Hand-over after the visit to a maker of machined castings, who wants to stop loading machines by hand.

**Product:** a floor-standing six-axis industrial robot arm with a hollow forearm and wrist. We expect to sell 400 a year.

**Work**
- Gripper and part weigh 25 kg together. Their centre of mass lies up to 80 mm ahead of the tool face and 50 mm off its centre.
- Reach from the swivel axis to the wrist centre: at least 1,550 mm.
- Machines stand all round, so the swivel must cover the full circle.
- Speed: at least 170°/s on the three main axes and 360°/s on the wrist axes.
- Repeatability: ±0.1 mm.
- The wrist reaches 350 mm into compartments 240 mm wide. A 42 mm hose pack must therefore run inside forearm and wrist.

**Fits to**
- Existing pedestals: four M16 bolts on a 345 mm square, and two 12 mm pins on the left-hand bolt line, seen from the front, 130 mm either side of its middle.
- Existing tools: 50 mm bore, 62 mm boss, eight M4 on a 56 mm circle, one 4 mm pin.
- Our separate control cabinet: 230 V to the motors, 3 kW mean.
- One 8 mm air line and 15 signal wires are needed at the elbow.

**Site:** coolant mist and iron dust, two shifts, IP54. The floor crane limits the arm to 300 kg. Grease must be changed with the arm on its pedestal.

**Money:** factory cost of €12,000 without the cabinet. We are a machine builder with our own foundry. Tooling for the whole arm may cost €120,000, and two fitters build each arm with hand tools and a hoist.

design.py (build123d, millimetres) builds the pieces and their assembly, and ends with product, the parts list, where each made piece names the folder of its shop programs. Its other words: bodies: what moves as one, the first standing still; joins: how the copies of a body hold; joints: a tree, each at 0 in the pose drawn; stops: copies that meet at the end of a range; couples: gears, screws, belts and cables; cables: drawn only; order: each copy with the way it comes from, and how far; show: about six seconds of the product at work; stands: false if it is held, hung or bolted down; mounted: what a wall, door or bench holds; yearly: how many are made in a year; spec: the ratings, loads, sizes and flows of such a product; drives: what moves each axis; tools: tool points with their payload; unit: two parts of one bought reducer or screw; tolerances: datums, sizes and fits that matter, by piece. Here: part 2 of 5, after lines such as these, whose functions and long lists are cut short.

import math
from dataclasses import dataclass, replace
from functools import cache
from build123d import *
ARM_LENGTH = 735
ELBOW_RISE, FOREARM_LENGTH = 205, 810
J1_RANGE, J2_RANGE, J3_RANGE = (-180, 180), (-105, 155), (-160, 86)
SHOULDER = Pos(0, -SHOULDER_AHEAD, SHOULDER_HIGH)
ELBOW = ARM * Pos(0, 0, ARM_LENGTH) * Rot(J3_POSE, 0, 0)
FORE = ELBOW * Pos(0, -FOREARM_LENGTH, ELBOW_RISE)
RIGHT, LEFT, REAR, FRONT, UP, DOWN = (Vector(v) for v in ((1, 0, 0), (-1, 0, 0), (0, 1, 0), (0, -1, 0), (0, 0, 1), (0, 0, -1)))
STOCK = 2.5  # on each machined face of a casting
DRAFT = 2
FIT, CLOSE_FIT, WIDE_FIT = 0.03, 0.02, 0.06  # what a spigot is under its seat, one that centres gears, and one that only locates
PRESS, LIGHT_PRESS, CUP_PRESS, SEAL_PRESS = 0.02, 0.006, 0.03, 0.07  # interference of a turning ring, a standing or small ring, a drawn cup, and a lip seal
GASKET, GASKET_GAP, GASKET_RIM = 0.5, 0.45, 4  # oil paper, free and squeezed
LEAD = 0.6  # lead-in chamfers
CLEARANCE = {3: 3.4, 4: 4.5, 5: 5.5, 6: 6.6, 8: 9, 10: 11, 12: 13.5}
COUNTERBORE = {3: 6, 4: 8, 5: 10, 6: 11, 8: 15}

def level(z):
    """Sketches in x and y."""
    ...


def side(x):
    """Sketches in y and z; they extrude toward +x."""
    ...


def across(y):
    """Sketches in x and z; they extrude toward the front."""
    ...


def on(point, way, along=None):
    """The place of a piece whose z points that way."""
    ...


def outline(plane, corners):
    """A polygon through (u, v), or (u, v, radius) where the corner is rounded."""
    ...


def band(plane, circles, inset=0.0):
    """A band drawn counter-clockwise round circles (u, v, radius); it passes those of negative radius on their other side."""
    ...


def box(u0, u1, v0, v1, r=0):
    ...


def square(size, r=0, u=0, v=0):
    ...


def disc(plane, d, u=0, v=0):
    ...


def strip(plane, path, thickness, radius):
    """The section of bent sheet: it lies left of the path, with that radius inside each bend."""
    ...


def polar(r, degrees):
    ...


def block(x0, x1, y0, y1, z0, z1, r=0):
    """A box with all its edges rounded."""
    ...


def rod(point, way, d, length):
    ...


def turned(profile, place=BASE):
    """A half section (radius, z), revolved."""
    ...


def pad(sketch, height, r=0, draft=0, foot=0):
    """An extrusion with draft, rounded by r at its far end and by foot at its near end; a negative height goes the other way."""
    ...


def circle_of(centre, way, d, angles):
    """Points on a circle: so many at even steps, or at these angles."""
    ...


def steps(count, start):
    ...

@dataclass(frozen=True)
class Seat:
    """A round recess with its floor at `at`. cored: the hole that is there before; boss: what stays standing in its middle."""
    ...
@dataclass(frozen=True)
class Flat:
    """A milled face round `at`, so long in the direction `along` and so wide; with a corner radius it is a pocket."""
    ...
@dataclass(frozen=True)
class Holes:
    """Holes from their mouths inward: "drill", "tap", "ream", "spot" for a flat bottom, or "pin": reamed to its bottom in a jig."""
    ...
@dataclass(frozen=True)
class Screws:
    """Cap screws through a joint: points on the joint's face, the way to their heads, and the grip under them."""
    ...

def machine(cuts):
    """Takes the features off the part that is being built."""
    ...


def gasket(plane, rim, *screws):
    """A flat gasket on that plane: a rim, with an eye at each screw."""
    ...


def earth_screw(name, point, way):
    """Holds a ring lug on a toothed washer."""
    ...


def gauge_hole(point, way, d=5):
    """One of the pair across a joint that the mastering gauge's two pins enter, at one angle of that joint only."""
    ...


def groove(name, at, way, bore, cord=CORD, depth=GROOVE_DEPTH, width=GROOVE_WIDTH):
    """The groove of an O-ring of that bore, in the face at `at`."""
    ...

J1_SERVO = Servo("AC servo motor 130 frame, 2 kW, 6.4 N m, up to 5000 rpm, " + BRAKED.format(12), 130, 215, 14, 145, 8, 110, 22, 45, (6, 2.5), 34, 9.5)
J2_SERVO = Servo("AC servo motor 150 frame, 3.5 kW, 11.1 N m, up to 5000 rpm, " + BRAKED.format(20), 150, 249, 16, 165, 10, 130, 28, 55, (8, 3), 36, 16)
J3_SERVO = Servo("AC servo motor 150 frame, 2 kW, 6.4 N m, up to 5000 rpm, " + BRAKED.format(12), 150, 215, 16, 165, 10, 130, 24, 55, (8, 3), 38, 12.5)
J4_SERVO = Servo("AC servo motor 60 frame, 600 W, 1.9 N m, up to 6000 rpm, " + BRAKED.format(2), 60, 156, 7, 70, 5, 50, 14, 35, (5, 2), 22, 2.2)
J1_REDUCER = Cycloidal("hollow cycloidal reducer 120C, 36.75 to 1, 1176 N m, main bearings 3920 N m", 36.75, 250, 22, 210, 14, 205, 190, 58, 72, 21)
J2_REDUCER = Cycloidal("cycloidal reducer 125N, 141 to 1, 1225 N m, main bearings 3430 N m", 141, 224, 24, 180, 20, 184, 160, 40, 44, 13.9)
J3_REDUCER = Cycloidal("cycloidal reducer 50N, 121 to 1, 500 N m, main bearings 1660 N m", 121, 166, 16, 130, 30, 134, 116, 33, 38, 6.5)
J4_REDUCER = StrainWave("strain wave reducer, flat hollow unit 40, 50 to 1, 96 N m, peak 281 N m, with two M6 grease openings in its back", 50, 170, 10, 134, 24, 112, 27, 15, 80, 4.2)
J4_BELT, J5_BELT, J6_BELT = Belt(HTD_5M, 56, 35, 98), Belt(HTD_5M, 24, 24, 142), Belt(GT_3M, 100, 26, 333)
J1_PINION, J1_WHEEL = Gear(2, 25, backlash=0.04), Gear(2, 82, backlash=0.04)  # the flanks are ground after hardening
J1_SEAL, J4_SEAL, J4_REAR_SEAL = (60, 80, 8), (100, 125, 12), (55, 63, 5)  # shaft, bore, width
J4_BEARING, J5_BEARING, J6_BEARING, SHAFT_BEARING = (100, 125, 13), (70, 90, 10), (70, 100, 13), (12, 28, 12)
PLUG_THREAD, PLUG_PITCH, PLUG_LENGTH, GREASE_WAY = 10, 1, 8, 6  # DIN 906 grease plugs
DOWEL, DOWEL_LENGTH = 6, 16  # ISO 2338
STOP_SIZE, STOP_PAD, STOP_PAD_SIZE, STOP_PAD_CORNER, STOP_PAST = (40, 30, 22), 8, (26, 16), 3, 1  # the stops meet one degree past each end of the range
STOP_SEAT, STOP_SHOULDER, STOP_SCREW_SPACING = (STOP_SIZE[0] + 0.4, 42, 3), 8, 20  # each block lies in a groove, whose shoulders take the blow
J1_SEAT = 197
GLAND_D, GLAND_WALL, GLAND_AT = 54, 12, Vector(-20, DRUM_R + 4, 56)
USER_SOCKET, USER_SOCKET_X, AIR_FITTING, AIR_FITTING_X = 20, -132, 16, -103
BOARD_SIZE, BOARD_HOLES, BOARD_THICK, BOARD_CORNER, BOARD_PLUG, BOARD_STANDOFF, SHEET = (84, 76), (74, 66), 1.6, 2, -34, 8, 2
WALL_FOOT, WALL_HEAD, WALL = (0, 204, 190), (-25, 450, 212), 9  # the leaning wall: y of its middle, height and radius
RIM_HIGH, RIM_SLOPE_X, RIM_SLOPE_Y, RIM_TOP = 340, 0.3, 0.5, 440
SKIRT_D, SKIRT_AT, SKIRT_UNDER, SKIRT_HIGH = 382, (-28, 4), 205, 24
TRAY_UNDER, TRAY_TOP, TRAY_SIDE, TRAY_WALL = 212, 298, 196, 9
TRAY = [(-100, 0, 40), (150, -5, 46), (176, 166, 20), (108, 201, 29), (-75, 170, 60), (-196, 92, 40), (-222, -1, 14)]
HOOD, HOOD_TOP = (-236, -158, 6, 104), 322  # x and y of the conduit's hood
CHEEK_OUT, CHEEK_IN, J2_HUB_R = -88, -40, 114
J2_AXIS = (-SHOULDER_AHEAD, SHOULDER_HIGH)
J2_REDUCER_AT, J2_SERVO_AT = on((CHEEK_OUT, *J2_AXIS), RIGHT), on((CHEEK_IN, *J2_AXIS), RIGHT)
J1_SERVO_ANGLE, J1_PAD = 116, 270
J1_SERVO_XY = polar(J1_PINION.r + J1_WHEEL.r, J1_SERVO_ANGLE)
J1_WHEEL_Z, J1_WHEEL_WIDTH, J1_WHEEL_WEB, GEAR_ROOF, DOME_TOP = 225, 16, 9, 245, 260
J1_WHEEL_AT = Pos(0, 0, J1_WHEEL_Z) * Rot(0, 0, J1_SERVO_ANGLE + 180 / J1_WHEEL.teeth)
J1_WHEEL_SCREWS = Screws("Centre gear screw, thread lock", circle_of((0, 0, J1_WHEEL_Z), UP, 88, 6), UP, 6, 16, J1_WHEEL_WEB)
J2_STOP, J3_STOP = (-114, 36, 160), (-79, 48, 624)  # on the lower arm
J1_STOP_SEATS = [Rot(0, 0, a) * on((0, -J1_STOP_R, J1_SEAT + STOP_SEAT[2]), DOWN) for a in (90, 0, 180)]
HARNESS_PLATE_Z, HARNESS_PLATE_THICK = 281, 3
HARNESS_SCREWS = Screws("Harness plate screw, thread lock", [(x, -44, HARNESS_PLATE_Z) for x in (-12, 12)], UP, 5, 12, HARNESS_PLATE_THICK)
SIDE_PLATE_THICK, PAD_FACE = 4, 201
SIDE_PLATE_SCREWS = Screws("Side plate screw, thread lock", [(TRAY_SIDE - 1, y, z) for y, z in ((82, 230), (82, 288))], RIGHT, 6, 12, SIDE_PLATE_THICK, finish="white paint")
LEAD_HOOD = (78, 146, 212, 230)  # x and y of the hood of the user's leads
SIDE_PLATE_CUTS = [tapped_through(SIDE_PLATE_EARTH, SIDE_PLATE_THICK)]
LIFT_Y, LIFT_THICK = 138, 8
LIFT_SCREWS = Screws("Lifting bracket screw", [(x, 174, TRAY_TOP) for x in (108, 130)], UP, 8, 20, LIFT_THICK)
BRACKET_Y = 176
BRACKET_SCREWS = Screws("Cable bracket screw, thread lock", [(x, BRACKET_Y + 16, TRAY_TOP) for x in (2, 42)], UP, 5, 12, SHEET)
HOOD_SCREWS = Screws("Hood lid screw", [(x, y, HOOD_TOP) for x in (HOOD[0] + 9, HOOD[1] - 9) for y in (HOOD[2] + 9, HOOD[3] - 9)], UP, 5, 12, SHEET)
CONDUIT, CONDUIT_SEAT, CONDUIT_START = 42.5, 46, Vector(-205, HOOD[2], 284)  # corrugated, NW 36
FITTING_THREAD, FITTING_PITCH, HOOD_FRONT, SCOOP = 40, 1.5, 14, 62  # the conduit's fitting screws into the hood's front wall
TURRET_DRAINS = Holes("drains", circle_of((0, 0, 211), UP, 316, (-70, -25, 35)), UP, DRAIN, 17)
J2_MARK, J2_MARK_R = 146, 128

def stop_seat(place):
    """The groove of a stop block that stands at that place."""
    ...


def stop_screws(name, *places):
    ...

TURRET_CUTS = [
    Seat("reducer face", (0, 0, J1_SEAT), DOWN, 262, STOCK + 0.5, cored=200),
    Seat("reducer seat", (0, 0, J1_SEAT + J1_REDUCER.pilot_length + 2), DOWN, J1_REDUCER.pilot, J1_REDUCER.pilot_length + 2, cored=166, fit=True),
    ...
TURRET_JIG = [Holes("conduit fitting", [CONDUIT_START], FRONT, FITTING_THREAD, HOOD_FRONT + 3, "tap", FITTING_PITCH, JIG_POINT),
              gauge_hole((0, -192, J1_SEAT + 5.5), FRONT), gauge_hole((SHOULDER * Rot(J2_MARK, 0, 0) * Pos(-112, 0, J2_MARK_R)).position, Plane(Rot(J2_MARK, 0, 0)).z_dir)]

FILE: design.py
def leaning_wall(inset, start):
    """The turret's cone from that height up."""
    share = (start - WALL_FOOT[1]) / (WALL_HEAD[1] - WALL_FOOT[1])
    rows = [[a + (b - a) * share for a, b in zip(WALL_FOOT, WALL_HEAD)], WALL_HEAD]
    return Solid.make_loft([disc(level(z) * Rot(0, 0, 90), 2 * (r - inset), y, 0).outer_wire() for y, z, r in rows], ruled=True)


def stop_lug(stop, end, x0, x1, length, tip=STOP_SIZE[1] / 2, root=0):
    """What a stop block's pad meets, in the lower arm's frame: end is -1 on its front and 1 on its rear side."""
    near = stop[1] + end * (STOP_SIZE[0] / 2 + STOP_PAD)
    return block(x0, x1, *sorted((near, near + end * length)), stop[2] - tip, stop[2] + STOP_SIZE[1] / 2 + root, 3)


@cache
def turret_casting():
    rim = Plane((0, 0, RIM_HIGH), z_dir=(RIM_SLOPE_X, RIM_SLOPE_Y, 1))
    above = block(-300, 300, -300, 300, TRAY_TOP + STOCK, 500)
    with BuildPart() as turret:
        # the leaning wall and the cable tray behind it
        add(leaning_wall(0, WALL_FOOT[1]))
        add([above.split(rim, Keep.TOP), block(-300, CHEEK_OUT + 1, -300, 300, TRAY_TOP + STOCK, 500), block(-300, 300, -300, 300, RIM_TOP, 500)], mode=Mode.SUBTRACT)
        add(pad(band(level(TRAY_UNDER), TRAY), TRAY_TOP + STOCK - TRAY_UNDER, 3, foot=5))
        add(block(*HOOD, TRAY_UNDER + 14, HOOD_TOP + STOCK, 2))
        add(pad(disc(level(SKIRT_UNDER), SKIRT_D, *SKIRT_AT), SKIRT_HIGH, 4, foot=3))
        add(turned([(0, J1_SEAT - STOCK), (126, J1_SEAT - STOCK), (130, J1_SEAT + 2), (164, J1_SEAT + 2), (168, J1_SEAT - 1), (182, J1_SEAT - 1, 2), (182.5, 207), (0, 207)]))
        add(block(-9, 9, -192, -180, 197, 208, 2))  # zero mark
        add(block(170, PAD_FACE + STOCK, -49, 49, 214, 304, 5))
        scoop, behind_scoop = rod(CONDUIT_START, FRONT, SCOOP, 152), rod(CONDUIT_START + REAR * HOOD_FRONT, FRONT, SCOOP + 2 * WALL, 160)  # the conduit's way out
        rooms = [leaning_wall(WALL, 210) & block(CHEEK_OUT + 14, 300, -300, 128, 200, 500), (leaning_wall(WALL + 1, 211) & block(-300, 300, -300, 300, 200, TRAY_TOP - 11)) - behind_scoop, scoop,
                 pad(band(level(TRAY_UNDER + 10), TRAY, TRAY_WALL + 3), TRAY_TOP - TRAY_UNDER - 22, 1.5, foot=1.5) - behind_scoop, block(-120, 30, 24, 168, 240, 460, 8),
                 block(HOOD[0] + 16, HOOD[1] - 16, HOOD[2] + HOOD_FRONT, HOOD[3] - 14, 250, 340, 6), rod(CONDUIT_START + REAR * HOOD_FRONT, REAR, CONDUIT_SEAT, 30)]
        add(rooms, mode=Mode.SUBTRACT)
        # gear dome and motor pad
        add(turned([(0, 205), (136, 205), (132, 226, 4), (101, 227, 5), (99, DOME_TOP + 1.5, 8), (0, DOME_TOP + 1.5)]))
        add([pad(outline(level(J1_PAD + STOCK), square(J1_SERVO.frame + 4, 14, *J1_SERVO_XY)), -22, 3), rod((*J1_SERVO_XY, 208), UP, 92, 50)])
        add(block(*LEAD_HOOD, TRAY_TOP - 6, 358, 4))
        add([pad(disc(level(DOME_TOP), 18, x, y), z + STOCK - DOME_TOP, draft=DRAFT) for x, y, z in HARNESS_SCREWS.points])
        half = STOP_SEAT[0] / 2 + STOP_SHOULDER
        add([b.moved(seat) for seat in J1_STOP_SEATS for b in (block(-half, half, -17, 17, -6, STOP_SEAT[2]), block(-19, 19, -10, 10, -21, -4, 3))])
        # the cheek
        cheek = [(-168, 208), (24, 208), (24, 280, 60), (-44, 545), (-155, 560), (-213, 440)]
        extrude(outline(side(CHEEK_OUT + 0.5), cheek), CHEEK_IN - CHEEK_OUT - 1)
        add(leaning_wall(WALL / 2, 208) & block(CHEEK_OUT + 2, CHEEK_IN - 1.5, -300, -150, 200, RIM_TOP - 5))  # joins it to the wall
        add(pad(outline(side(CHEEK_IN), [(-158, 270, 12), (4, 270, 12), (-32, 425, 12), (-130, 392, 90), (-186, 394, 12)]), -32, 8), mode=Mode.SUBTRACT)
        add(pad(disc(side(CHEEK_OUT - STOCK), 2 * J2_HUB_R - 2, *J2_AXIS), CHEEK_IN - CHEEK_OUT + STOCK - 1, 5))
        extrude(outline(side(CHEEK_IN - 3), square(J2_SERVO.frame + 2, 15, *J2_AXIS)), STOCK + 3)
        for end, angle in ((-1, J2_RANGE[1] + STOP_PAST), (1, J2_RANGE[0] - STOP_PAST)):
            add(stop_lug(J2_STOP, end, J2_STOP[0] + 6, CHEEK_OUT + 15, 80).moved(SHOULDER * Rot(angle, 0, 0)))
        mark = [block(-121, CHEEK_OUT + 15, -14, 14, J2_HUB_R + 0.5, J2_MARK_R, 2), block(CHEEK_OUT + 1, CHEEK_OUT + 14, -13, 13, J2_HUB_R - 6, J2_MARK_R - 3)]  # zero mark
        add([b.moved(SHOULDER * Rot(J2_MARK, 0, 0)) for b in mark])
        # cored seats
        add(turned([(0, 190), (J1_REDUCER.pilot / 2 - STOCK, 190), (J1_REDUCER.pilot / 2 - STOCK, 210), (88, 210), (88, GEAR_ROOF, 3), (32, GEAR_ROOF), (32, 280), (0, 280)]), mode=Mode.SUBTRACT)
        add(rod((*J1_SERVO_XY, J1_WHEEL_Z - 3 + STOCK), UP, 60 - 2 * STOCK, 60), mode=Mode.SUBTRACT)
        add(turned([(0, -10), (J2_REDUCER.pilot / 2 - STOCK, -10), (J2_REDUCER.pilot / 2 - STOCK, 19), (60, 19), (60, 60), (0, 60)], J2_REDUCER_AT), mode=Mode.SUBTRACT)
    return turret.part


def make_turret():
    with BuildPart() as turret:
        add(turret_casting())
        machine([TURRET_DRAINS, *TURRET_CUTS, *TURRET_JIG])
    return turret.part


J1_WHEEL_BORE = 72
J1_WHEEL_PROFILE = [(J1_WHEEL_BORE / 2 + LEAD, 0), (J1_WHEEL.tip, 0), (J1_WHEEL.tip, J1_WHEEL_WIDTH), (J1_WHEEL.root - 12, J1_WHEEL_WIDTH),
                    (J1_WHEEL.root - 12 - J1_WHEEL_WIDTH + J1_WHEEL_WEB, J1_WHEEL_WEB), (J1_WHEEL_BORE / 2, J1_WHEEL_WEB), (J1_WHEEL_BORE / 2, LEAD)]
J1_WHEEL_CUTS = J1_WHEEL_SCREWS.within(J1_WHEEL_AT).cleared()
J1_PINION_WIDTH, J1_PINION_HUB, J1_PINION_LENGTH, SET_SCREW_Z = 18, 42, 36, 28
J1_PINION_PROFILE = [(J1_SERVO.shaft / 2, 0), (J1_PINION.tip, 0), (J1_PINION.tip, J1_PINION_WIDTH), (J1_PINION_HUB / 2, J1_PINION_WIDTH), (J1_PINION_HUB / 2, J1_PINION_LENGTH),
                     (J1_SERVO.shaft / 2 + LEAD, J1_PINION_LENGTH), (J1_SERVO.shaft / 2, J1_PINION_LENGTH - LEAD)]
J1_KEYWAY = J1_SERVO.shaft / 2 + J1_SERVO.key[1] + 0.3
J1_PINION_CUTS = [Holes("set screw", [(J1_PINION_HUB / 2, 0, SET_SCREW_Z)], RIGHT, 5, 12, "tap")]


def cut_teeth(gear, z, width):
    """Cuts the tooth gaps out of the blank that is being built."""
    add(rod((0, 0, z), UP, 2 * gear.tip + 2, width) - pad(gear.sketch(level(z - 1)), width + 2), mode=Mode.SUBTRACT)


def make_centre_gear():
    with BuildPart() as gear:
        revolve(outline(Plane.XZ, J1_WHEEL_PROFILE), Axis.Z)
        cut_teeth(J1_WHEEL, 0, J1_WHEEL_WIDTH)
        machine(J1_WHEEL_CUTS)
    return gear.part


def make_j1_pinion():
    with BuildPart() as pinion:
        revolve(outline(Plane.XZ, J1_PINION_PROFILE), Axis.Z)
        cut_teeth(J1_PINION, 0, J1_PINION_WIDTH)
        add(block(0, J1_KEYWAY, -J1_SERVO.key[0] / 2, J1_SERVO.key[0] / 2, 0, J1_PINION_LENGTH), mode=Mode.SUBTRACT)  # keyway, DIN 6885
        machine(J1_PINION_CUTS)
    return pinion.part


def make_side_plate():
    with BuildPart() as plate:
        extrude(outline(side(TRAY_SIDE - 1), [(68, 215, 6), (150, 222, 6), (190, 292, 30), (190, 332, 6), (68, 303, 6)]), SIDE_PLATE_THICK)
        machine(SIDE_PLATE_SCREWS.cleared() + SIDE_PLATE_CUTS)
    return plate.part


# The robot is lifted with J2 upright and J3 86 degrees down, by this eye and an eye bolt in the J2 hub
LIFT_EYE, LIFT_EYE_XZ = 32, (125, 471)


def make_lifting_bracket():
    shape = [(97, TRAY_TOP), (141, TRAY_TOP), (141, 330), (146, 405, 40), (150, 497, 20), (22, 514, 16), (22, 430, 16), (80, 428, 18), (80, 370, 20), (97, 330)]
    with BuildPart() as bracket:
        extrude(strip(side(0), [(LIFT_Y, 520), (LIFT_Y, TRAY_TOP), (188, TRAY_TOP)], LIFT_THICK, 10), 160)
        extrude(outline(across(200), shape), 80, mode=Mode.INTERSECT)
        extrude(disc(across(LIFT_Y + LIFT_THICK), LIFT_EYE, *LIFT_EYE_XZ), LIFT_THICK, mode=Mode.SUBTRACT)
        machine(LIFT_SCREWS.cleared())
    return bracket.part


def make_cable_bracket():
    with BuildPart() as bracket:
        extrude(strip(side(-8), [(BRACKET_Y, 368), (BRACKET_Y, TRAY_TOP), (BRACKET_Y + 26, TRAY_TOP)], SHEET, SHEET), 64)
        extrude([disc(across(BRACKET_Y + SHEET), 8, 36, z) for z in (318, 358)], SHEET, mode=Mode.SUBTRACT)  # for cable ties
        machine(BRACKET_SCREWS.cleared())
    return bracket.part


def make_harness_plate():
    """Holds the turret's end of the leads' twisting length."""
    face = level(HARNESS_PLATE_Z)
    with BuildPart() as plate:
        extrude(outline(face, box(-35, 35, -52, GLAND_D / 2 + 3.6, 8)), HARNESS_PLATE_THICK)
        extrude(disc(face, GLAND_D), HARNESS_PLATE_THICK, mode=Mode.SUBTRACT)
        machine(HARNESS_SCREWS.cleared())
    return plate.part


def make_hood_lid():
    with BuildPart() as lid:
        extrude(outline(level(HOOD_TOP), box(HOOD[0] + 1, HOOD[1] - 1, HOOD[2] + 1, HOOD[3] - 1, 4)), SHEET)
        machine(HOOD_SCREWS.cleared())
    return lid.part


# ================================================================ lower arm
ARM_IN, ARM_PARTING, ARM_OUT, ARM_TAPER, ARM_WALL = -125, -152, -186, 1.2, 8  # the outer face leans in toward the elbow by ARM_TAPER degrees
ARM_EDGE_WALL = 12  # the front and rear walls are the melt's way from the hubs to the middle
J3_HUB_R, TOP_BOSS = 86, -110
ARM_SHAPE = [(0, 0, 112), (-391, 470, 500), (0, ARM_LENGTH, 88), (-332, 500, -300), (-732, 420, -700)]
J2_CARRIER_FACE, J2_DISH, J3_SEAT = CHEEK_OUT - J2_REDUCER.reach, -152, -80
J3_CARRIER_FACE, J3_DISH = J3_SEAT - J3_REDUCER.reach, -135
CORE_HOLES, CORE_PLUG, PLUG_SUNK, PLUG_THICK = [(44, 298), (48, 516)], 62, 7, 5
J2_CARRIER_SCREWS = Screws("J2 carrier screw", circle_of((J2_CARRIER_FACE, 0, 0), RIGHT, 124, steps(12, 15)), LEFT, 12, 40, J2_CARRIER_FACE - J2_DISH)
J3_CARRIER_SCREWS = Screws("J3 carrier screw", circle_of((J3_CARRIER_FACE, 0, ARM_LENGTH), RIGHT, 86, steps(9, 10)), LEFT, 10, 35, J3_CARRIER_FACE - J3_DISH)
J2_DOWEL, J3_DOWEL = Vector(J2_CARRIER_FACE, 0, 62), Vector(J3_CARRIER_FACE, 0, ARM_LENGTH - 43)
GREASE_POCKET, GREASE_POCKET_DEPTH = 30, 5  # in both faces of each hub
ARM_PLUGS = [Vector(J2_DISH + GREASE_POCKET_DEPTH, 0, 0), Vector(J3_DISH + GREASE_POCKET_DEPTH, 0, ARM_LENGTH)]
ARM_RINGS = [((J2_CARRIER_FACE, 0, 0), RIGHT, 80), ((J3_CARRIER_FACE, 0, ARM_LENGTH), RIGHT, 56)]
GUARD_FACE, GUARD_Y, GUARD_Z, GUARD_HIGH, GUARD_SLOPE = -181, 30, (296, 412), 52, 16
EDGE_PAD = (-42, -28, 313, 376)  # y and z of the flat pad on the front edge
GUARD_SCREWS = Screws("Conduit guard screw", [(GUARD_FACE, GUARD_Y + y, z) for y in (-53, 53) for z in (GUARD_Z[0] + 14, GUARD_Z[1] - 14)], LEFT, 5, 10, SHEET, finish="white paint")
ARM_STOPS = [on(stop, RIGHT) for stop in (J2_STOP, J3_STOP)]
STOP_SCREWS = stop_screws("Stop screw", *ARM_STOPS)
POST_TOP = ARM_IN + 37
SWITCH_SCREWS = Screws("Switch seat screw", [(POST_TOP, J3_STOP[1] + 14, z) for z in (574, 592)], RIGHT, 6, 10, 0)  # they shut the holes for a limit switch
ARM_CUTS = [
    Seat("J2 boss", (ARM_IN, 0, 0), RIGHT, J2_REDUCER.body + 12, STOCK + 0.5, cored=GREASE_POCKET - 4),
    Seat("J2 carrier seat", (J2_CARRIER_FACE, 0, 0), RIGHT, J2_REDUCER.carrier, ARM_IN - J2_CARRIER_FACE, cored=GREASE_POCKET - 4, fit=True),
    Seat("J3 boss", (TOP_BOSS, 0, ARM_LENGTH), RIGHT, 2 * J3_HUB_R + 2, STOCK + 0.5, cored=J3_REDUCER.carrier - 6),
    Seat("J3 carrier seat", (J3_CARRIER_FACE, 0, ARM_LENGTH), RIGHT, J3_REDUCER.carrier, TOP_BOSS + STOCK - J3_CARRIER_FACE, cored=GREASE_POCKET - 4, fit=True),
    *(Seat("core plug seat", (ARM_IN - PLUG_SUNK - PLUG_THICK, *hole), RIGHT, CORE_PLUG, PLUG_SUNK + PLUG_THICK, cored=52, fit=True) for hole in CORE_HOLES),
    *map(stop_seat, ARM_STOPS),
    Flat("where the gate was", (ARM_PARTING - 1, 0, -ARM_SHAPE[0][2] - 4), RIGHT, REAR, 60, 12, ARM_IN - ARM_PARTING + 1, 5.5),
    Holes("dowels", [J2_DOWEL, J3_DOWEL], RIGHT, DOWEL, DOWEL_LENGTH / 2, "ream"),
    *(groove("O-ring groove", *ring) for ring in ARM_RINGS),
    STOP_SCREWS.tapped(),
    Seat("J2 screw face", (J2_DISH, 0, 0), LEFT, 154, STOCK + 0.5, cored=GREASE_POCKET - 4),
    Seat("J3 screw face", (J3_DISH, 0, ARM_LENGTH), LEFT, 110, STOCK + 0.5, cored=GREASE_POCKET - 4),
    Flat("guard face", (GUARD_FACE, GUARD_Y, sum(GUARD_Z) / 2), LEFT, REAR, 140, 140, r=6),
    *J2_CARRIER_SCREWS.cleared(), *J3_CARRIER_SCREWS.cleared(), GUARD_SCREWS.tapped(),
    Holes("grease plugs", ARM_PLUGS, LEFT, PLUG_THREAD, 17, "tap", PLUG_PITCH),
    SWITCH_SCREWS.tapped(),
    Holes("cable tie mounts", [(ARM_IN, 92, z) for z in (310, 400)], RIGHT, 6, 4, "tap"),
]
ARM_GAUGE_HOLES = [gauge_hole((Rot(J2_MARK, 0, 0) * Pos(-144, 0, ARM_SHAPE[0][2])).position, Plane(Rot(J2_MARK, 0, 0)).z_dir), gauge_hole((TOP_BOSS - 8, J3_HUB_R, ARM_LENGTH), REAR)]


def outer_face(inset=0):
    return Plane((ARM_OUT + inset, 0, 0), z_dir=(math.cos(math.radians(ARM_TAPER)), 0, -math.sin(math.radians(ARM_TAPER))))


@cache
def arm_room():
    """The core: the room between the hubs, and the two holes that hold it."""
    with BuildPart() as room:
        extrude(band(side(ARM_IN - ARM_WALL), ARM_SHAPE, ARM_EDGE_WALL), -60)
        split(bisect_by=outer_face(ARM_WALL), keep=Keep.TOP)
        add([rod((-200, 0, 0), RIGHT, 212, 100), rod((-200, 0, ARM_LENGTH), RIGHT, 166, 100)], mode=Mode.SUBTRACT)
        add(block(-200, -100, -150, 150, 90, ARM_LENGTH - 70), mode=Mode.INTERSECT)
        add([rod((ARM_IN - 17, *hole), RIGHT, CORE_PLUG + 16, 12) for hole in CORE_HOLES], mode=Mode.SUBTRACT)
        add([rod(p, RIGHT, 22, 17) for p in GUARD_SCREWS.points], mode=Mode.SUBTRACT)
        add([rod((ARM_IN - 20, *hole), RIGHT, CORE_PLUG - 8, 22) for hole in CORE_HOLES])
    return room.part


def arm_dishes():
    """The recesses for the heads of the carriers' screws."""
    r = GREASE_POCKET / 2
    return [turned([(0, -GREASE_POCKET_DEPTH), (r, -GREASE_POCKET_DEPTH), (r + 1, STOCK), (rim, STOCK, 6), (rim + 2, floor - ARM_OUT + 3), (0, floor - ARM_OUT + 3)], on((floor, 0, z), LEFT))
            for z, floor, rim in ((0, J2_DISH, 84), (ARM_LENGTH, J3_DISH, 62))]


@cache
def arm_casting():
    parting = band(side(ARM_PARTING), ARM_SHAPE)
    outer = pad(parting, -45, draft=DRAFT).split(outer_face(), Keep.TOP)
    with BuildPart() as arm:
        add(pad(parting, ARM_IN - ARM_PARTING, 13, DRAFT))
        add(outer.fillet(9, outer.faces().filter_by(GeomType.PLANE).sort_by(Axis.X)[0].edges()))
        add(turned([(0, 0), (J3_HUB_R + 0.8, 0), (J3_HUB_R - 1, TOP_BOSS + STOCK - ARM_IN + 14, 4), (0, TOP_BOSS + STOCK - ARM_IN + 14)], on((ARM_IN - 14, 0, ARM_LENGTH), RIGHT)))
        add(pad(disc(side(ARM_IN - 1), J2_REDUCER.body + 8), STOCK + 1, draft=DRAFT))  # faced, where the standing J2 case runs close
        add(pad(outline(side(ARM_IN - 4), box(J3_STOP[1] - 28, J3_STOP[1] + 25, 563, 647, 7)), POST_TOP - ARM_IN + 4, 3, DRAFT))
        half = STOP_SEAT[0] / 2 + STOP_SHOULDER + 1
        add([pad(outline(side(ARM_IN - 4), box(y - half, y + half, z - 19, z + 19, 5)), x + STOP_SEAT[2] - ARM_IN + 4, draft=DRAFT) for x, y, z in (J2_STOP, J3_STOP)])
        add(pad(outline(side(ARM_PARTING), box(GUARD_Y - 66, GUARD_Y + 63, GUARD_Z[0] - 3, GUARD_Z[1] + 3, 8)), GUARD_FACE - STOCK - ARM_PARTING, draft=DRAFT))
        add([pad(outline(side(ARM_PARTING), box(*EDGE_PAD, 4)), x - ARM_PARTING, 2, DRAFT) for x in (ARM_IN - 1, GUARD_FACE + 4)])
        add([pad(disc(side(x - GREASE_POCKET_DEPTH), GREASE_POCKET, 0, z), 14, draft=-5) for x, z in ((J2_CARRIER_FACE, 0), (J3_CARRIER_FACE, ARM_LENGTH))], mode=Mode.SUBTRACT)
        add([arm_room(), *arm_dishes()], mode=Mode.SUBTRACT)
    return arm.part


def make_lower_arm():
    with BuildPart() as arm:
        add(arm_casting())
        machine(ARM_CUTS + ARM_GAUGE_HOLES)
    return arm.part


PLUG_R = CORE_PLUG / 2 - 0.06  # bonded in with retaining compound

CORE_PLUG_PROFILE = [(0, 0), (PLUG_R - 0.5, 0), (PLUG_R, 1), (PLUG_R, PLUG_THICK), (0, PLUG_THICK)]


def make_core_plug():
    with BuildPart() as plug:
        revolve(outline(Plane.XZ, CORE_PLUG_PROFILE), Axis.Z)
    return plug.part


def make_conduit_guard():
    path = [(GUARD_FACE - high, GUARD_Y + y) for high, y in ((0, -62), (0, -41), (GUARD_HIGH, -22), (GUARD_HIGH, 22), (0, 41), (0, 62))]
    ends = [(1, 0), (-8, 0), (6 - GUARD_HIGH, GUARD_SLOPE), (-GUARD_HIGH - 2 * SHEET, GUARD_SLOPE)]  # its flanks slope in toward the ridge
    with BuildPart() as guard:
        extrude(strip(level(GUARD_Z[0]), path, SHEET, 3), GUARD_Z[1] - GUARD_Z[0])
        extrude(outline(across(GUARD_Y), [*((GUARD_FACE + x, GUARD_Z[0] + z) for x, z in ends), *((GUARD_FACE + x, GUARD_Z[1] - z) for x, z in ends[::-1])]), 70, both=True, mode=Mode.INTERSECT)
        machine(GUARD_SCREWS.cleared())
    return guard.part


STOP_CUTS = replace(STOP_SCREWS, points=STOP_SCREWS.points[:2]).within(ARM_STOPS[0]).cleared()


def make_stop_block():
    with BuildPart() as stop:
        Box(*STOP_SIZE, align=(Align.CENTER, Align.CENTER, Align.MIN))
        machine(STOP_CUTS)
    return stop.part


def make_stop_pad():
    with BuildPart() as rubber:
        with BuildSketch():
            RectangleRounded(*STOP_PAD_SIZE, STOP_PAD_CORNER)
        extrude(amount=STOP_PAD)
    return rubber.part


# ================================================================ elbow
J3_SERVO_FACE = 3
J3_REDUCER_AT, J3_SERVO_AT = on((J3_SEAT, 0, 0), RIGHT), on((J3_SERVO_FACE, 0, 0), RIGHT)
NECK_LEAN, NECK_WALL = 37, 7
NECK = [(10, -52, -6, -80, 62), (80, -58, 4, -93, 44), (160, -56, 30, -95, 18), (240, -50, 43, -95, 38), (305, -45, 45, -94, 44), (372, -40, 40, -92, 0)]  # along the neck; x; across it
BARREL_R, BARREL_FRONT, ROOT = 76, -338, -340
CASE_FRONT, CASE_REAR, CASE_COVER = -160, -100, 6
J4_SERVO_ANGLE = 12.7
J4_SERVO_XZ = (polar(J4_BELT.centres, J4_SERVO_ANGLE)[0], ELBOW_RISE + polar(J4_BELT.centres, J4_SERVO_ANGLE)[1])
CASE_R = 95
CASE = [(0, ELBOW_RISE, CASE_R), (*J4_SERVO_XZ, 62)]
PLATE_THICK, PLATE_SEAT, PULLEY_HOLE = 6, CASE_FRONT + GASKET_GAP, 62
J4_SEAT, J4_BELT_Y, J4_RING = -154, -137, 18
J4_REDUCER_AT = on((0, J4_SEAT, ELBOW_RISE), FRONT)
J4_SERVO_AT = on((J4_SERVO_XZ[0], CASE_FRONT - PLATE_THICK, J4_SERVO_XZ[1]), FRONT, DOWN)
J4_BELT_AT = on((0, J4_BELT_Y, ELBOW_RISE), FRONT) * Rot(0, 0, J4_SERVO_ANGLE)
J4_BEARING_Y = BARREL_FRONT + J4_SEAL[2] + 1 + J4_BEARING[2]
PORT, PORT_D, PORT_FACE, PORT_THICK = (-155, 52), 80, 41, 4
PORT_BORE = 58
CABLE_BOX, CABLE_BOX_FACE, CABLE_BOX_COVER = [(-290, 170, 48), (-212, 144, 22), (-208, 262, 18), (-320, 262, 18)], -166, 15
CLAMP, CLAMP_LEAN, CLAMP_LENGTH, CLAMP_HALF, CLAMP_HIGH = (-168, 100), 40, 68, 42, 32  # the mouth of the conduit's clamp
CLAMP_AT = Pos(CABLE_BOX_FACE, *CLAMP) * Rot(-CLAMP_LEAN, 0, 0)  # the conduit leaves along its y
GROMMETS, GROMMET_HOLE, GROMMET_WALL = [Vector(x, CASE_REAR - 1, 89) for x in (-32, 0)], 25, 6
J3_CASE_SCREWS = Screws("J3 case screw", circle_of((J3_SEAT, 0, 0), RIGHT, 152, steps(16, 11.25)), LEFT, 6, 30, J3_REDUCER.flange, finish="steel")
J3_SERVO_SCREWS = J3_SERVO.screws("J3 motor screw", J3_SERVO_AT, 35)
J3_RINGS = [((J3_SEAT, 0, 0), LEFT, 136), ((J3_SERVO_FACE, 0, 0), RIGHT, 136)]
J3_VENT = Vector(-27, J3_HUB_R - 2, 0)
J4_CASE_SCREWS = Screws("J4 case screw", circle_of((0, J4_SEAT, ELBOW_RISE), FRONT, 158, 12), REAR, 5, 16, J4_REDUCER.flange - 5, sunk=5)
# The J4 reducer's grease inlet and outlet, in its own coordinates: they clear the pulley's rim, where the belt still lies on it
J4_GREASE_SCREW = (6, 6)
J4_GREASE_HOLES = Holes("grease openings", circle_of((0, 0, -J4_REDUCER.flange), UP, 104, (J4_SERVO_ANGLE + 90, J4_SERVO_ANGLE + 270)), DOWN, J4_GREASE_SCREW[0], J4_REDUCER.flange - 1, "tap")
J4_SERVO_SCREWS = J4_SERVO.screws("J4 motor screw", J4_SERVO_AT, 12)
J4_PLATE_SCREWS = Screws("J4 plate screw", [(J4_SERVO_XZ[0] + u, PLATE_SEAT, J4_SERVO_XZ[1] + v) for u, v in ((43, -22), (43, 22), (-18, 39), (16, -39))], FRONT, 5, 16, PLATE_THICK + GASKET_GAP,
                         finish="steel")
MOTOR_GUARD_THICK, MOTOR_GUARD_FOOT = SHEET, 33
MOTOR_GUARD_SCREWS = Screws("Motor guard screw", [(J4_SERVO_XZ[0] + 49, CASE_FRONT - PLATE_THICK, J4_SERVO_XZ[1] + v) for v in (-10, 10)], FRONT, 4, 6, MOTOR_GUARD_THICK, finish="steel")
CASE_SCREWS = Screws("Belt case screw", [*circle_of((0, CASE_REAR, ELBOW_RISE), FRONT, 2 * CASE_R - 9, (90, 145, 200, 250, 300)), *circle_of((J4_SERVO_XZ[0], CASE_REAR, J4_SERVO_XZ[1]), FRONT, 112, (-75, 10, 100))],
                     REAR, 4, 16, CASE_COVER, finish="white paint")
PORT_SCREWS = Screws("Round cover screw", circle_of((PORT_FACE, *PORT), RIGHT, 68, steps(3, 115)), RIGHT, 4, 12, PORT_THICK, finish="white paint")
CABLE_BOX_SCREWS = Screws("Cable box screw", [(CABLE_BOX_FACE, y, z) for y, z in ((-329, 178), (-326, 268), (-202, 268), (-272, 131), (-199, 190))], LEFT, 5, 20, 9, sunk=8, finish="white paint")
CLAMP_SCREWS = Screws("Conduit clamp screw", [(CLAMP_AT * Pos(0, -16, z)).position for z in (-33, 33)], LEFT, 6, 40, CLAMP_HIGH - 6, sunk=7, finish="white paint")
CABLE_BOX_FITTINGS = [(-290, 236, USER_SOCKET), (-240, 236, AIR_FITTING)]
ELBOW_EARTH = earth_screw("Elbow", (-112, -270, 258), LEFT)  # where the trunk's earth core parts
# The wrist's four leads cross J4 in a steel spring guard, coiled round the drive tube; one P-clip holds it in the cable box, and one on the tube
P_CLIP_D = 14  # diameter of the cable, pipe or hose that it holds
P_CLIP_W = 12  # width of the steel band
P_CLIP_T = 0.8  # thickness of the band
P_CLIP_LINER = 1.5  # thickness of the rubber under the band
P_CLIP_BEND = 1.5  # inner radius of the upper leg's bend
P_CLIP_HOLE = 5.3  # screw hole
P_CLIP_HX = 14.0  # from the bundle's axis to the screw
P_CLIP_END = 20.0  # from the bundle's axis to the legs' end
P_CLIP_RUN = 6.48  # straight rubber on the lower leg
P_CLIP_ARC = 292  # how far the rubber goes round the loop
P_CLIP_WIDE = 14.4  # width over the rubber
SPRING_GUARD, P_CLIP_LOOP, P_CLIP_LEGS = P_CLIP_D, P_CLIP_D / 2 + P_CLIP_LINER + P_CLIP_T, 2 * P_CLIP_T + 0.2
BOX_CLIP_AT = on((-96, -206, 204), LEFT)
BOX_CLIP_SCREW = Screws("Box clip screw, thread lock", [BOX_CLIP_AT.position], LEFT, 5, 10, P_CLIP_LEGS)
ELBOW_JIG = [J4_CASE_SCREWS.tapped(), ELBOW_EARTH.tapped(), BOX_CLIP_SCREW.tapped(), gauge_hole((J3_SEAT + 10, J3_HUB_R, 0), REAR), gauge_hole((0, BARREL_FRONT + 8, ELBOW_RISE + BARREL_R), UP)]
ELBOW_CUTS = [
    Seat("J3 reducer face", (J3_SEAT, 0, 0), LEFT, 2 * J3_HUB_R + 2, STOCK + 0.5, cored=120),
    Seat("J3 reducer seat", (J3_SEAT + J3_REDUCER.pilot_length + 2, 0, 0), LEFT, J3_REDUCER.pilot, J3_REDUCER.pilot_length + 2, cored=108, fit=True),
    Flat("cable box face", (CABLE_BOX_FACE, -240, 170), LEFT, UP, 240, 210),
    Flat("J3 motor face", (J3_SERVO_FACE, 0, 0), RIGHT, REAR, J3_SERVO.frame + 24, J3_SERVO.frame + 24, 16, 11),
    Seat("J3 motor seat", (J3_SEAT + J3_REDUCER.pilot_length + 2, 0, 0), RIGHT, J3_SERVO.pilot, J3_SERVO_FACE - J3_SEAT - J3_REDUCER.pilot_length - 2, cored=120, fit=True),
    Seat("round cover face", (PORT_FACE, *PORT), RIGHT, PORT_D + 4, STOCK + 0.5, cored=50),
    Seat("belt case face", (0, CASE_REAR, ELBOW_RISE), REAR, 2 * CASE_R + 3, STOCK + 0.5, cored=160),
    Flat("belt case face, motor end", (98, CASE_REAR, ELBOW_RISE + 4), REAR, RIGHT, 196, 194, r=11),
    Seat("J4 reducer face", (0, J4_SEAT, ELBOW_RISE), REAR, J4_REDUCER.d + 2, CASE_REAR - J4_SEAT, cored=124),
    Seat("J4 reducer seat", (0, J4_SEAT - 30, ELBOW_RISE), REAR, J4_REDUCER.body, 30, cored=124, fit=True),
    Seat("barrel face", (0, BARREL_FRONT, ELBOW_RISE), FRONT, 2 * BARREL_R + 4, STOCK + 0.5, cored=112),
    Seat("J4 bearing seat", (0, J4_BEARING_Y, ELBOW_RISE), FRONT, J4_BEARING[1] - LIGHT_PRESS, J4_BEARING_Y - BARREL_FRONT, cored=112, fit=True),
    Flat("J4 motor face", (J4_SERVO_XZ[0] + 12, PLATE_SEAT, J4_SERVO_XZ[1]), FRONT, RIGHT, 105, 112, STOCK + 1, 5.5),
    Seat("pulley hole", (J4_SERVO_XZ[0], J4_SEAT + STOCK + 1, J4_SERVO_XZ[1]), FRONT, PULLEY_HOLE, J4_SEAT + 2 * STOCK + 1 - PLATE_SEAT, cored=PULLEY_HOLE - 8),
    Holes("plug face", [J3_VENT + REAR * 3], REAR, 20, 3, "spot"),
    Holes("grease plug", [J3_VENT], REAR, PLUG_THREAD, 20, "tap", PLUG_PITCH),
    *(groove("O-ring groove", *ring) for ring in J3_RINGS),
    *(s.tapped() for s in (J3_CASE_SCREWS, J3_SERVO_SCREWS, CASE_SCREWS, PORT_SCREWS, CABLE_BOX_SCREWS, CLAMP_SCREWS)),
    replace(J4_PLATE_SCREWS.tapped(), depth=14),
]


def neck(inset):
    """The elbow's neck, lofted through rounded sections."""
    lean = Rot(-NECK_LEAN, 0, 0)
    rows = NECK[1:] if inset else NECK
    return Solid.make_loft([outline(across(-s), box(x0 + inset, x1 - inset, n0 + inset, n1 - inset, min(0.4 * (x1 - x0), 32) - inset)).outer_wire().moved(lean) for s, x0, x1, n0, n1 in rows])


def blended(body, axis, r, blend):
    """The body joined to a long cylinder by a fillet."""
    joined = (body + rod(axis.position - axis.direction * 300, axis.direction, 2 * r, 600)).solid()
    seam = [e for e in joined.edges().filter_by(GeomType.BSPLINE) if abs((e.position_at(0.5) - axis.position).cross(axis.direction).length - r) < 0.01]
    return joined.fillet(blend, seam)


def conduit_clamp(x0, x1):
    """Half of the clamp, from its rough split to its back."""
    return pad(outline(side(x0), box(-CLAMP_LENGTH, 0, -CLAMP_HALF, CLAMP_HALF, 4)), x1 - x0, 2.4, 1.2).moved(CLAMP_AT)


def conduit_bore():
    return rod((0, 4, 0), FRONT, CONDUIT_SEAT, CLAMP_LENGTH + 30).moved(CLAMP_AT)


def j3_lugs():
    """The down stop, and the up stop: a web on the hub and the neck, kept clear of the belt case."""
    (x, y, z), (up, down) = J3_STOP, (Rot(-angle, 0, 0) * Pos(0, 0, -ARM_LENGTH) for angle in (J3_RANGE[0] - STOP_PAST, J3_RANGE[1] + STOP_PAST))
    x0, x1, face = x + STOP_SEAT[2] + 2.5, -50, y + STOP_SIZE[0] / 2 + STOP_PAD
    web = pad(outline(side(x0), [(face, z - 8, 3), (face + 28, z - 8, 10), (face + 60, z + 70, 20), (face, z + 146, 3)]), x1 - x0, 2, foot=2)
    return [stop_lug(J3_STOP, -1, x0, x1 - 1, 36, 8, 70).moved(down), web.moved(up) - [rod((0, 0, ELBOW_RISE), FRONT, 2 * CASE_R + 6, 200), block(-100, 0, -200, 0, 132, 300)]]


@cache
def elbow_casting():
    j4, j3_bore = on((0, 0, ELBOW_RISE), FRONT), J3_REDUCER.pilot / 2 - STOCK
    with BuildPart() as elbow:
        add(blended(blended(neck(0), Axis((0, -250, ELBOW_RISE), FRONT), BARREL_R, 24), Axis.X, J3_HUB_R, 14))
        extrude(outline(level(-120), [(J3_SEAT - STOCK, 120), (J3_SEAT - STOCK, BARREL_FRONT - STOCK), (100, BARREL_FRONT - STOCK), (100, 120)]), 420, mode=Mode.INTERSECT)
        add([rod((J3_SERVO_FACE + 2, 0, 0), RIGHT, 2 * J3_HUB_R + 30, 100), rod((0, CASE_FRONT + 5, ELBOW_RISE), REAR, 2 * BARREL_R + 6, 300)], mode=Mode.SUBTRACT)
        add([block(-50, 40, GROMMETS[0].Y, -36, 86, 150, 2), block(-50, 40, GROMMETS[0].Y, -80, 71, 100, 2)], mode=Mode.SUBTRACT)  # way for the leads
        add(pad(outline(side(J3_SERVO_FACE + STOCK), square(J3_SERVO.frame + 2, 16)), -18, 4))
        add([pad(disc(side(-8), 30, p.Y, p.Z), -50, 6) for p in J3_SERVO_SCREWS.points])
        add(pad(outline(side(-38), [(-20, -70), (36, -104, 3), (48, -96, 3), (44, -60)]), 36, 2, foot=2))  # zero mark
        add(j3_lugs())
        add(pad(disc(across(J4_SEAT), J4_REDUCER.d, 0, ELBOW_RISE), J4_RING, 3))  # takes the J4 reducer's screws
        add(pad(band(across(CASE_REAR + STOCK), CASE), CASE_REAR + STOCK - CASE_FRONT - 1, 3, 1))
        extrude(disc(across(CASE_FRONT + 4), 108, *J4_SERVO_XZ) & outline(across(CASE_FRONT + 4), box(J4_SERVO_XZ[0] - 39, 200, 100, 300)), STOCK + 4)
        add(pad(band(side(CABLE_BOX_FACE - STOCK), CABLE_BOX, 1), -CABLE_BOX_FACE - 25, 8))
        add(conduit_clamp(-STOCK, CLAMP_HIGH + 4))
        add(pad(outline(side(CLAMP_HIGH + 1), box(-CLAMP_LENGTH + 22, -7, -20, 20, 5)), 4, draft=-5).moved(CLAMP_AT), mode=Mode.SUBTRACT)  # panel in the clamp's side, with a round boss
        add(pad(disc(side(CLAMP_HIGH), 11, -20, 0), 6, 1.5, 5).moved(CLAMP_AT))
        add([pad(disc(side(CABLE_BOX_FACE - STOCK), 18, y, z), 24, 6) for _, y, z in CABLE_BOX_SCREWS.points[::3]])  # the two lowest screws' bosses stand out
        add(pad(disc(side(0), PORT_D + 3, *PORT), PORT_FACE + STOCK, draft=DRAFT))
        add(block(-54, 22, -140, GROMMETS[0].Y, 60, 134, 4))
        # rooms
        box_room = pad(band(side(CABLE_BOX_FACE - 5), CABLE_BOX, 8), -CABLE_BOX_FACE - 30, 6) - rod((0, J4_BEARING_Y + 9, ELBOW_RISE), FRONT, 2 * BARREL_R - 4, 60)
        case_wall, bulkhead = rod((0, J4_SEAT - J4_RING, ELBOW_RISE), REAR, 2 * CASE_R - 2, 100), GROMMETS[0].Y - GROMMET_WALL
        feed_pad = block(3, 60, PORT[0] + 16, bulkhead + 4, PORT[1] - 12, PORT[1] + 12, 3)  # the melt's way from the hub to the round cover's boss
        neck_room = (neck(NECK_WALL) & block(-100, 100, J4_BEARING_Y + 10, bulkhead, -100, 230)) - [case_wall, feed_pad]
        rooms = [neck_room, box_room, block(-47, 15, -133, bulkhead - 1, 98, 128, 3) - case_wall,
                 turned([(0, -BARREL_FRONT + 5), (J4_BEARING[1] / 2 - 4.5, -BARREL_FRONT + 5), (J4_BEARING[1] / 2 - 4.5, -J4_BEARING_Y - 7), (BARREL_R - 7, -J4_BEARING_Y - 9, 4),
                         (BARREL_R - 7, -J4_SEAT + 30, 4), (J4_REDUCER.body / 2 - STOCK, -J4_SEAT + 28), (J4_REDUCER.body / 2 - STOCK, -J4_SEAT - 5), (0, -J4_SEAT - 5)], j4),
                 pad(band(across(CASE_REAR + 5), CASE, 12), CASE_REAR + 5 - J4_SEAT - STOCK, 3),
                 rod((J4_SERVO_XZ[0], CASE_FRONT - 5, J4_SERVO_XZ[1]), REAR, PULLEY_HOLE - 2 * STOCK, 25), rod((0, *PORT), RIGHT, PORT_BORE, 50), conduit_bore(),
                 block(-48, 16, -145, bulkhead, 70, 105, 3), *(rod(g, FRONT, GROMMET_HOLE, GROMMET_WALL + 2) for g in GROMMETS),
                 turned([(0, -5), (j3_bore, -5), (j3_bore, 39), (j3_bore + 5, 44), (j3_bore + 5, 62), (j3_bore, 67), (j3_bore, 95), (0, 95)], J3_REDUCER_AT)]
        for room in rooms:
            add(room, mode=Mode.SUBTRACT)
        add([rod(p, RIGHT, 13, 24) for p in CABLE_BOX_SCREWS.shifted(STOCK)])
        add([rod(p, REAR, 13, 18) for p in J4_PLATE_SCREWS.shifted(STOCK)])
        x, y, z = ELBOW_EARTH.points[0]
        add(block(x, x + 14, y - 7, y + 7, z - 7, z + 17, 2))  # boss for the earth lug
        add(block(-7, 13, -8, 8, -14, 0, 2).moved(BOX_CLIP_AT))  # boss for the P-clip
    return elbow.part


def make_elbow_housing():
    with BuildPart() as elbow:
        add(elbow_casting())
        machine(ELBOW_CUTS + ELBOW_JIG)
    return elbow.part


COVER_WALL = 3.5
CABLE_BOX_COVER_CUTS = [Flat("joint face", (CABLE_BOX_FACE, -240, 170), RIGHT, REAR, 210, 240), *CABLE_BOX_SCREWS.cleared(from_joint=True), *CLAMP_SCREWS.cleared(from_joint=True),
                        *(Holes("fitting", [(CABLE_BOX_FACE - CABLE_BOX_COVER, y, z)], LEFT, d + 0.5, COVER_WALL + 1) for y, z, d in CABLE_BOX_FITTINGS)]


def crown(shape, start, end, edge, inset=0.0):
    """A band lofted along x with draft, and rounded at its end."""
    lean = abs(end - start) * math.tan(math.radians(DRAFT))
    solid = Solid.make_loft([band(side(x), shape, by).outer_wire() for x, by in ((start, inset), (end, inset + lean))], ruled=True)
    return solid.fillet(edge, solid.faces().sort_by(Axis.X)[-1 if end > start else 0].edges())


def cover_room(shape, face, depth, edge):
    """The hollow of a cover, up to its rim."""
    way = math.copysign(1, depth)
    return crown(shape, face - way * STOCK, face + depth - way * COVER_WALL, edge - COVER_WALL, COVER_WALL + 0.5)


def cover_shell(shape, face, depth, edge, screws, boss):
    """A cast cover on the face at that x, with stock on its rim and a boss at each screw; depth has the sign of its side."""
    way = math.copysign(1, depth)
    rim, inner = face - way * STOCK, crown(shape, face - way * STOCK, face + depth - way * 2, edge - 2, 2)
    with BuildPart() as cover:
        add(crown(shape, rim, face + depth, edge))
        add(cover_room(shape, face, depth, edge), mode=Mode.SUBTRACT)
        add([pad(disc(side(rim), boss, p[1], p[2]), way * (STOCK + screws.grip + 1), draft=DRAFT) for p in screws.points])
        add([inner & pad(disc(side(rim), boss + 1.5, p[1], p[2]), way * STOCK + depth) for p in screws.points])
    return cover.part


@cache
def cable_box_cover_casting():
    with BuildPart() as cover:
        add(cover_shell(CABLE_BOX, CABLE_BOX_FACE, -CABLE_BOX_COVER, 7, CABLE_BOX_SCREWS, 12))
        add(conduit_clamp(STOCK, -CLAMP_HIGH))
        add(rod((0, 4, 0), FRONT, CONDUIT_SEAT, CLAMP_LENGTH - 1).moved(CLAMP_AT), mode=Mode.SUBTRACT)
        add(Solid.make_cone(CONDUIT_SEAT / 2, 6, 14, Plane((0, 5 - CLAMP_LENGTH, 0), z_dir=FRONT)).moved(CLAMP_AT) & block(CABLE_BOX_FACE - 11, 0, -400, 0, 0, 300), mode=Mode.SUBTRACT)
    return cover.part


def make_cable_box_cover():
    with BuildPart() as cover:
        add(cable_box_cover_casting())
        machine(CABLE_BOX_COVER_CUTS)
    return cover.part


CABLE_BOX_JOINT = side(CABLE_BOX_FACE - (GASKET_GAP + GASKET) / 2)


def make_cable_box_gasket():
    clamp = side(CABLE_BOX_JOINT.origin.X - CABLE_BOX_FACE)
    cheeks, bore = (outline(clamp, shape).moved(CLAMP_AT) for shape in (box(-CLAMP_LENGTH + 2, 0, -CLAMP_HALF + 1, CLAMP_HALF - 1, 4), box(-CLAMP_LENGTH, 1, -CONDUIT_SEAT / 2 - 1, CONDUIT_SEAT / 2 + 1)))
    return gasket(CABLE_BOX_JOINT, band(CABLE_BOX_JOINT, CABLE_BOX, 1) + cheeks - band(CABLE_BOX_JOINT, CABLE_BOX, 2 + GASKET_RIM) - bore, CABLE_BOX_SCREWS, CLAMP_SCREWS)


PORT_AT, PORT_JOINT = on((PORT_FACE, *PORT), RIGHT), side(PORT_FACE + (GASKET_GAP - GASKET) / 2)
PORT_PROFILE = [(0, 0), (PORT_D / 2, 0), (PORT_D / 2, PORT_THICK - 1), (PORT_D / 2 - 1, PORT_THICK), (0, PORT_THICK)]
PORT_CUTS = PORT_SCREWS.within(PORT_AT).cleared()


def make_round_cover():
    with BuildPart() as cover:
        revolve(outline(Plane.XZ, PORT_PROFILE), Axis.Z)
        machine(PORT_CUTS)
    return cover.part


def make_round_cover_gasket():
    return gasket(PORT_JOINT, disc(PORT_JOINT, PORT_D, *PORT) - disc(PORT_JOINT, PORT_BORE, *PORT), PORT_SCREWS)


CASE_JOINT, COVER_SEAL_Y = across(CASE_REAR + (GASKET_GAP + GASKET) / 2), CASE_REAR + CASE_COVER - J4_REAR_SEAL[2]
CASE_COVER_CUTS = [Seat("liner's way", (0, CASE_REAR - 0.5, ELBOW_RISE), REAR, J4_REAR_SEAL[0] + 3, CASE_COVER + 0.5, cored=J4_REAR_SEAL[0]),
                   Seat("seal seat", (0, COVER_SEAL_Y, ELBOW_RISE), REAR, J4_REAR_SEAL[1], J4_REAR_SEAL[2], cored=J4_REAR_SEAL[0], fit=True)]


def make_belt_case_cover():
    with BuildPart() as cover:
        extrude(band(across(CASE_REAR + CASE_COVER), CASE, -0.5), CASE_COVER)
        machine(CASE_SCREWS.cleared() + CASE_COVER_CUTS)
    return cover.part


def make_belt_case_gasket():
    return gasket(CASE_JOINT, band(CASE_JOINT, CASE, -0.2) - band(CASE_JOINT, CASE, 12), CASE_SCREWS)


SLOT_PLAY = 2  # each way, to tension a belt
J4_PLATE_CUTS = [replace(s.tapped(), depth=PLATE_THICK + 2) for s in (J4_SERVO_SCREWS, MOTOR_GUARD_SCREWS)]


def slot(plane, u, v, width):
    return band(plane, [(u - SLOT_PLAY, v, width / 2), (u + SLOT_PLAY, v, width / 2)])


J4_PLATE_SHAPE = [(J4_SERVO_XZ[0] + u, J4_SERVO_XZ[1] + v, r) for u, v, r in ((46, -20, 11), (46, 20, 11), (-26, 37, 12), (-28, -28, 10), (16, -37, 12))]
J4_PLATE_JOINT = across(CASE_FRONT + (GASKET_GAP + GASKET) / 2)


def make_j4_motor_plate():
    face = across(CASE_FRONT)
    with BuildPart() as plate:
        extrude(band(face, J4_PLATE_SHAPE), PLATE_THICK)
        extrude([disc(face, J4_SERVO.pilot + 0.3, *J4_SERVO_XZ), *(slot(face, p[0], p[2], CLEARANCE[5]) for p in J4_PLATE_SCREWS.points)], PLATE_THICK, mode=Mode.SUBTRACT)
        machine(J4_PLATE_CUTS)
    return plate.part


def make_j4_plate_gasket():
    return gasket(J4_PLATE_JOINT, band(J4_PLATE_JOINT, J4_PLATE_SHAPE) - disc(J4_PLATE_JOINT, PULLEY_HOLE, *J4_SERVO_XZ), J4_PLATE_SCREWS)


MOTOR_GUARD_FRONT, MOTOR_GUARD_WALL = -327, J4_SERVO_XZ[0] + 35


def make_motor_guard():
    (x, z), foot, wall, t = J4_SERVO_XZ, CASE_FRONT - PLATE_THICK, MOTOR_GUARD_WALL, MOTOR_GUARD_THICK
    with BuildPart() as guard:
        extrude(strip(across(foot - 7), [(x - 38, z - 50), (wall, z - 50), (wall, z + 43), (x - 24, z + 43)], t, t), foot - 7 - MOTOR_GUARD_FRONT)
        add(block(x - 40, x + 22, -205, foot, z - 52, z - 45), mode=Mode.SUBTRACT)  # way out for the leads
        extrude(strip(level(z - MOTOR_GUARD_FOOT / 2), [(x + 56, foot), (wall - t, foot), (wall - t, foot - 8)], t, t), MOTOR_GUARD_FOOT)
        machine(MOTOR_GUARD_SCREWS.cleared())
    return guard.part


BUFFER_THICK, BUFFER_Y, SERVO_CAP_HALF = 6, MOTOR_GUARD_FRONT + 20, 28.7
BUFFER_SHAPE = [(-10, -48), (MOTOR_GUARD_WALL - MOTOR_GUARD_THICK - J4_SERVO_XZ[0], -48, 2.5), (MOTOR_GUARD_WALL - MOTOR_GUARD_THICK - J4_SERVO_XZ[0], 41, 2.5), (-10, 41),
                (-10, SERVO_CAP_HALF), (SERVO_CAP_HALF, SERVO_CAP_HALF, 25), (SERVO_CAP_HALF, -SERVO_CAP_HALF, 25), (-10, -SERVO_CAP_HALF)]


def make_guard_buffer():
    """Leads a knock on the guard's free end into the motor's body."""
    with BuildPart() as buffer:
        extrude(outline(level(0), BUFFER_SHAPE), BUFFER_THICK)
    return buffer.part


# The drive tube, from the J4 reducer to the forearm
J4_OUTPUT_FACE = J4_SEAT - J4_REDUCER.reach
DRIVE_TUBE_AT = on((0, J4_OUTPUT_FACE, ELBOW_RISE), FRONT)
DRIVE_LENGTH, DRIVE_BORE, DRIVE_WAIST, DRIVE_FLANGE, DRIVE_JOURNAL, DRIVE_SPIGOT, DRIVE_CIRCLE = J4_OUTPUT_FACE - ROOT, 54, 66, 10, 30, 66, 82
DRIVE_R, SPIGOT_R = (J4_BEARING[0] + PRESS) / 2, DRIVE_SPIGOT / 2 - FIT / 2
DRIVE_PROFILE = [(DRIVE_BORE / 2, -3), (SPIGOT_R - LEAD, -3), (SPIGOT_R, LEAD - 3), (SPIGOT_R, 0), (DRIVE_R - 1, 0), (DRIVE_R - 1, DRIVE_FLANGE), (DRIVE_WAIST / 2, DRIVE_FLANGE),
                 (DRIVE_WAIST / 2, DRIVE_LENGTH - DRIVE_JOURNAL), (DRIVE_R, DRIVE_LENGTH - DRIVE_JOURNAL), (DRIVE_R, DRIVE_LENGTH - 1.5), (DRIVE_R - 0.8, DRIVE_LENGTH), (SPIGOT_R, DRIVE_LENGTH),
                 (SPIGOT_R, DRIVE_LENGTH + 3 - LEAD), (SPIGOT_R - LEAD, DRIVE_LENGTH + 3), (DRIVE_BORE / 2, DRIVE_LENGTH + 3)]
DRIVE_SCREWS = Screws("Drive tube screw", circle_of((0, J4_OUTPUT_FACE, ELBOW_RISE), FRONT, DRIVE_CIRCLE, 6), FRONT, 6, 20, DRIVE_FLANGE)
J4_PULLEY_SCREWS = Screws("J4 pulley screw, thread lock", circle_of((0, J4_BELT_Y - J4_BELT.kind.face / 2, ELBOW_RISE), FRONT, 71, 6), REAR, 4, 12, J4_BELT.kind.face - 4.5, sunk=4.5)
ROOT_Y, ROOT_THICK, BELL_R = FOREARM_LENGTH + ROOT, 18, 66
# No mill reaches the root's screws down the tunnel, so a long drill cuts their seats, and each head bears on a steel washer with a cone to suit
CONE_SEAT, CONE_SUNK, CONE_WASHER = 13, 1.5, 2.5
ROOT_SCREWS = Screws("Forearm screw, thread lock", circle_of((0, ROOT_Y, 0), FRONT, DRIVE_CIRCLE, steps(6, 30)), FRONT, 6, 30, ROOT_THICK - CONE_SUNK + CONE_WASHER, finish="white paint")
ROOT_DOWEL = circle_of((0, ROOT_Y, 0), FRONT, DRIVE_CIRCLE, [-16.5])[0]
LEAD_HOLE, LEAD_WAYS, LEAD_SPREAD = 14, circle_of((0, ROOT_Y, 0), FRONT, DRIVE_CIRCLE, (120, 60)), 3  # for the leads of J5, and of J6
DRIVE_IN_FOREARM = FORE.inverse() * ELBOW * DRIVE_TUBE_AT
TUBE_CLIP_AT = on((1 - DRIVE_WAIST / 2, ROOT_Y + DRIVE_JOURNAL + 20, 0), LEFT, FRONT)  # in the forearm's frame
TUBE_CLIP_SCREW = Screws("Tube clip screw, thread lock", [TUBE_CLIP_AT.position], LEFT, 5, 6, P_CLIP_LEGS)
DRIVE_CUTS = [*DRIVE_SCREWS.within(DRIVE_TUBE_AT).cleared(from_joint=True), ROOT_SCREWS.within(DRIVE_IN_FOREARM).tapped(),
              *(Holes(name, circle_of((0, 0, DRIVE_LENGTH), UP, DRIVE_CIRCLE, angles), UP, d, DRIVE_JOURNAL + 0.5)
                for name, angles, d in (("ways for the wrist's leads", (60, 120), LEAD_HOLE), ("ways for the screws and their driver", (0, 180, 240, 300), COUNTERBORE[6]))),
              Holes("dowel", [(DRIVE_IN_FOREARM.inverse() * Pos(ROOT_DOWEL)).position], UP, DOWEL, DOWEL_LENGTH / 2, "ream"),
              Flat("clip seat", (DRIVE_IN_FOREARM.inverse() * TUBE_CLIP_AT * Pos(-5, 0)).position, LEFT, UP, 30, 28, 1.2, 5.5), replace(TUBE_CLIP_SCREW.within(DRIVE_IN_FOREARM).tapped(), depth=7)]
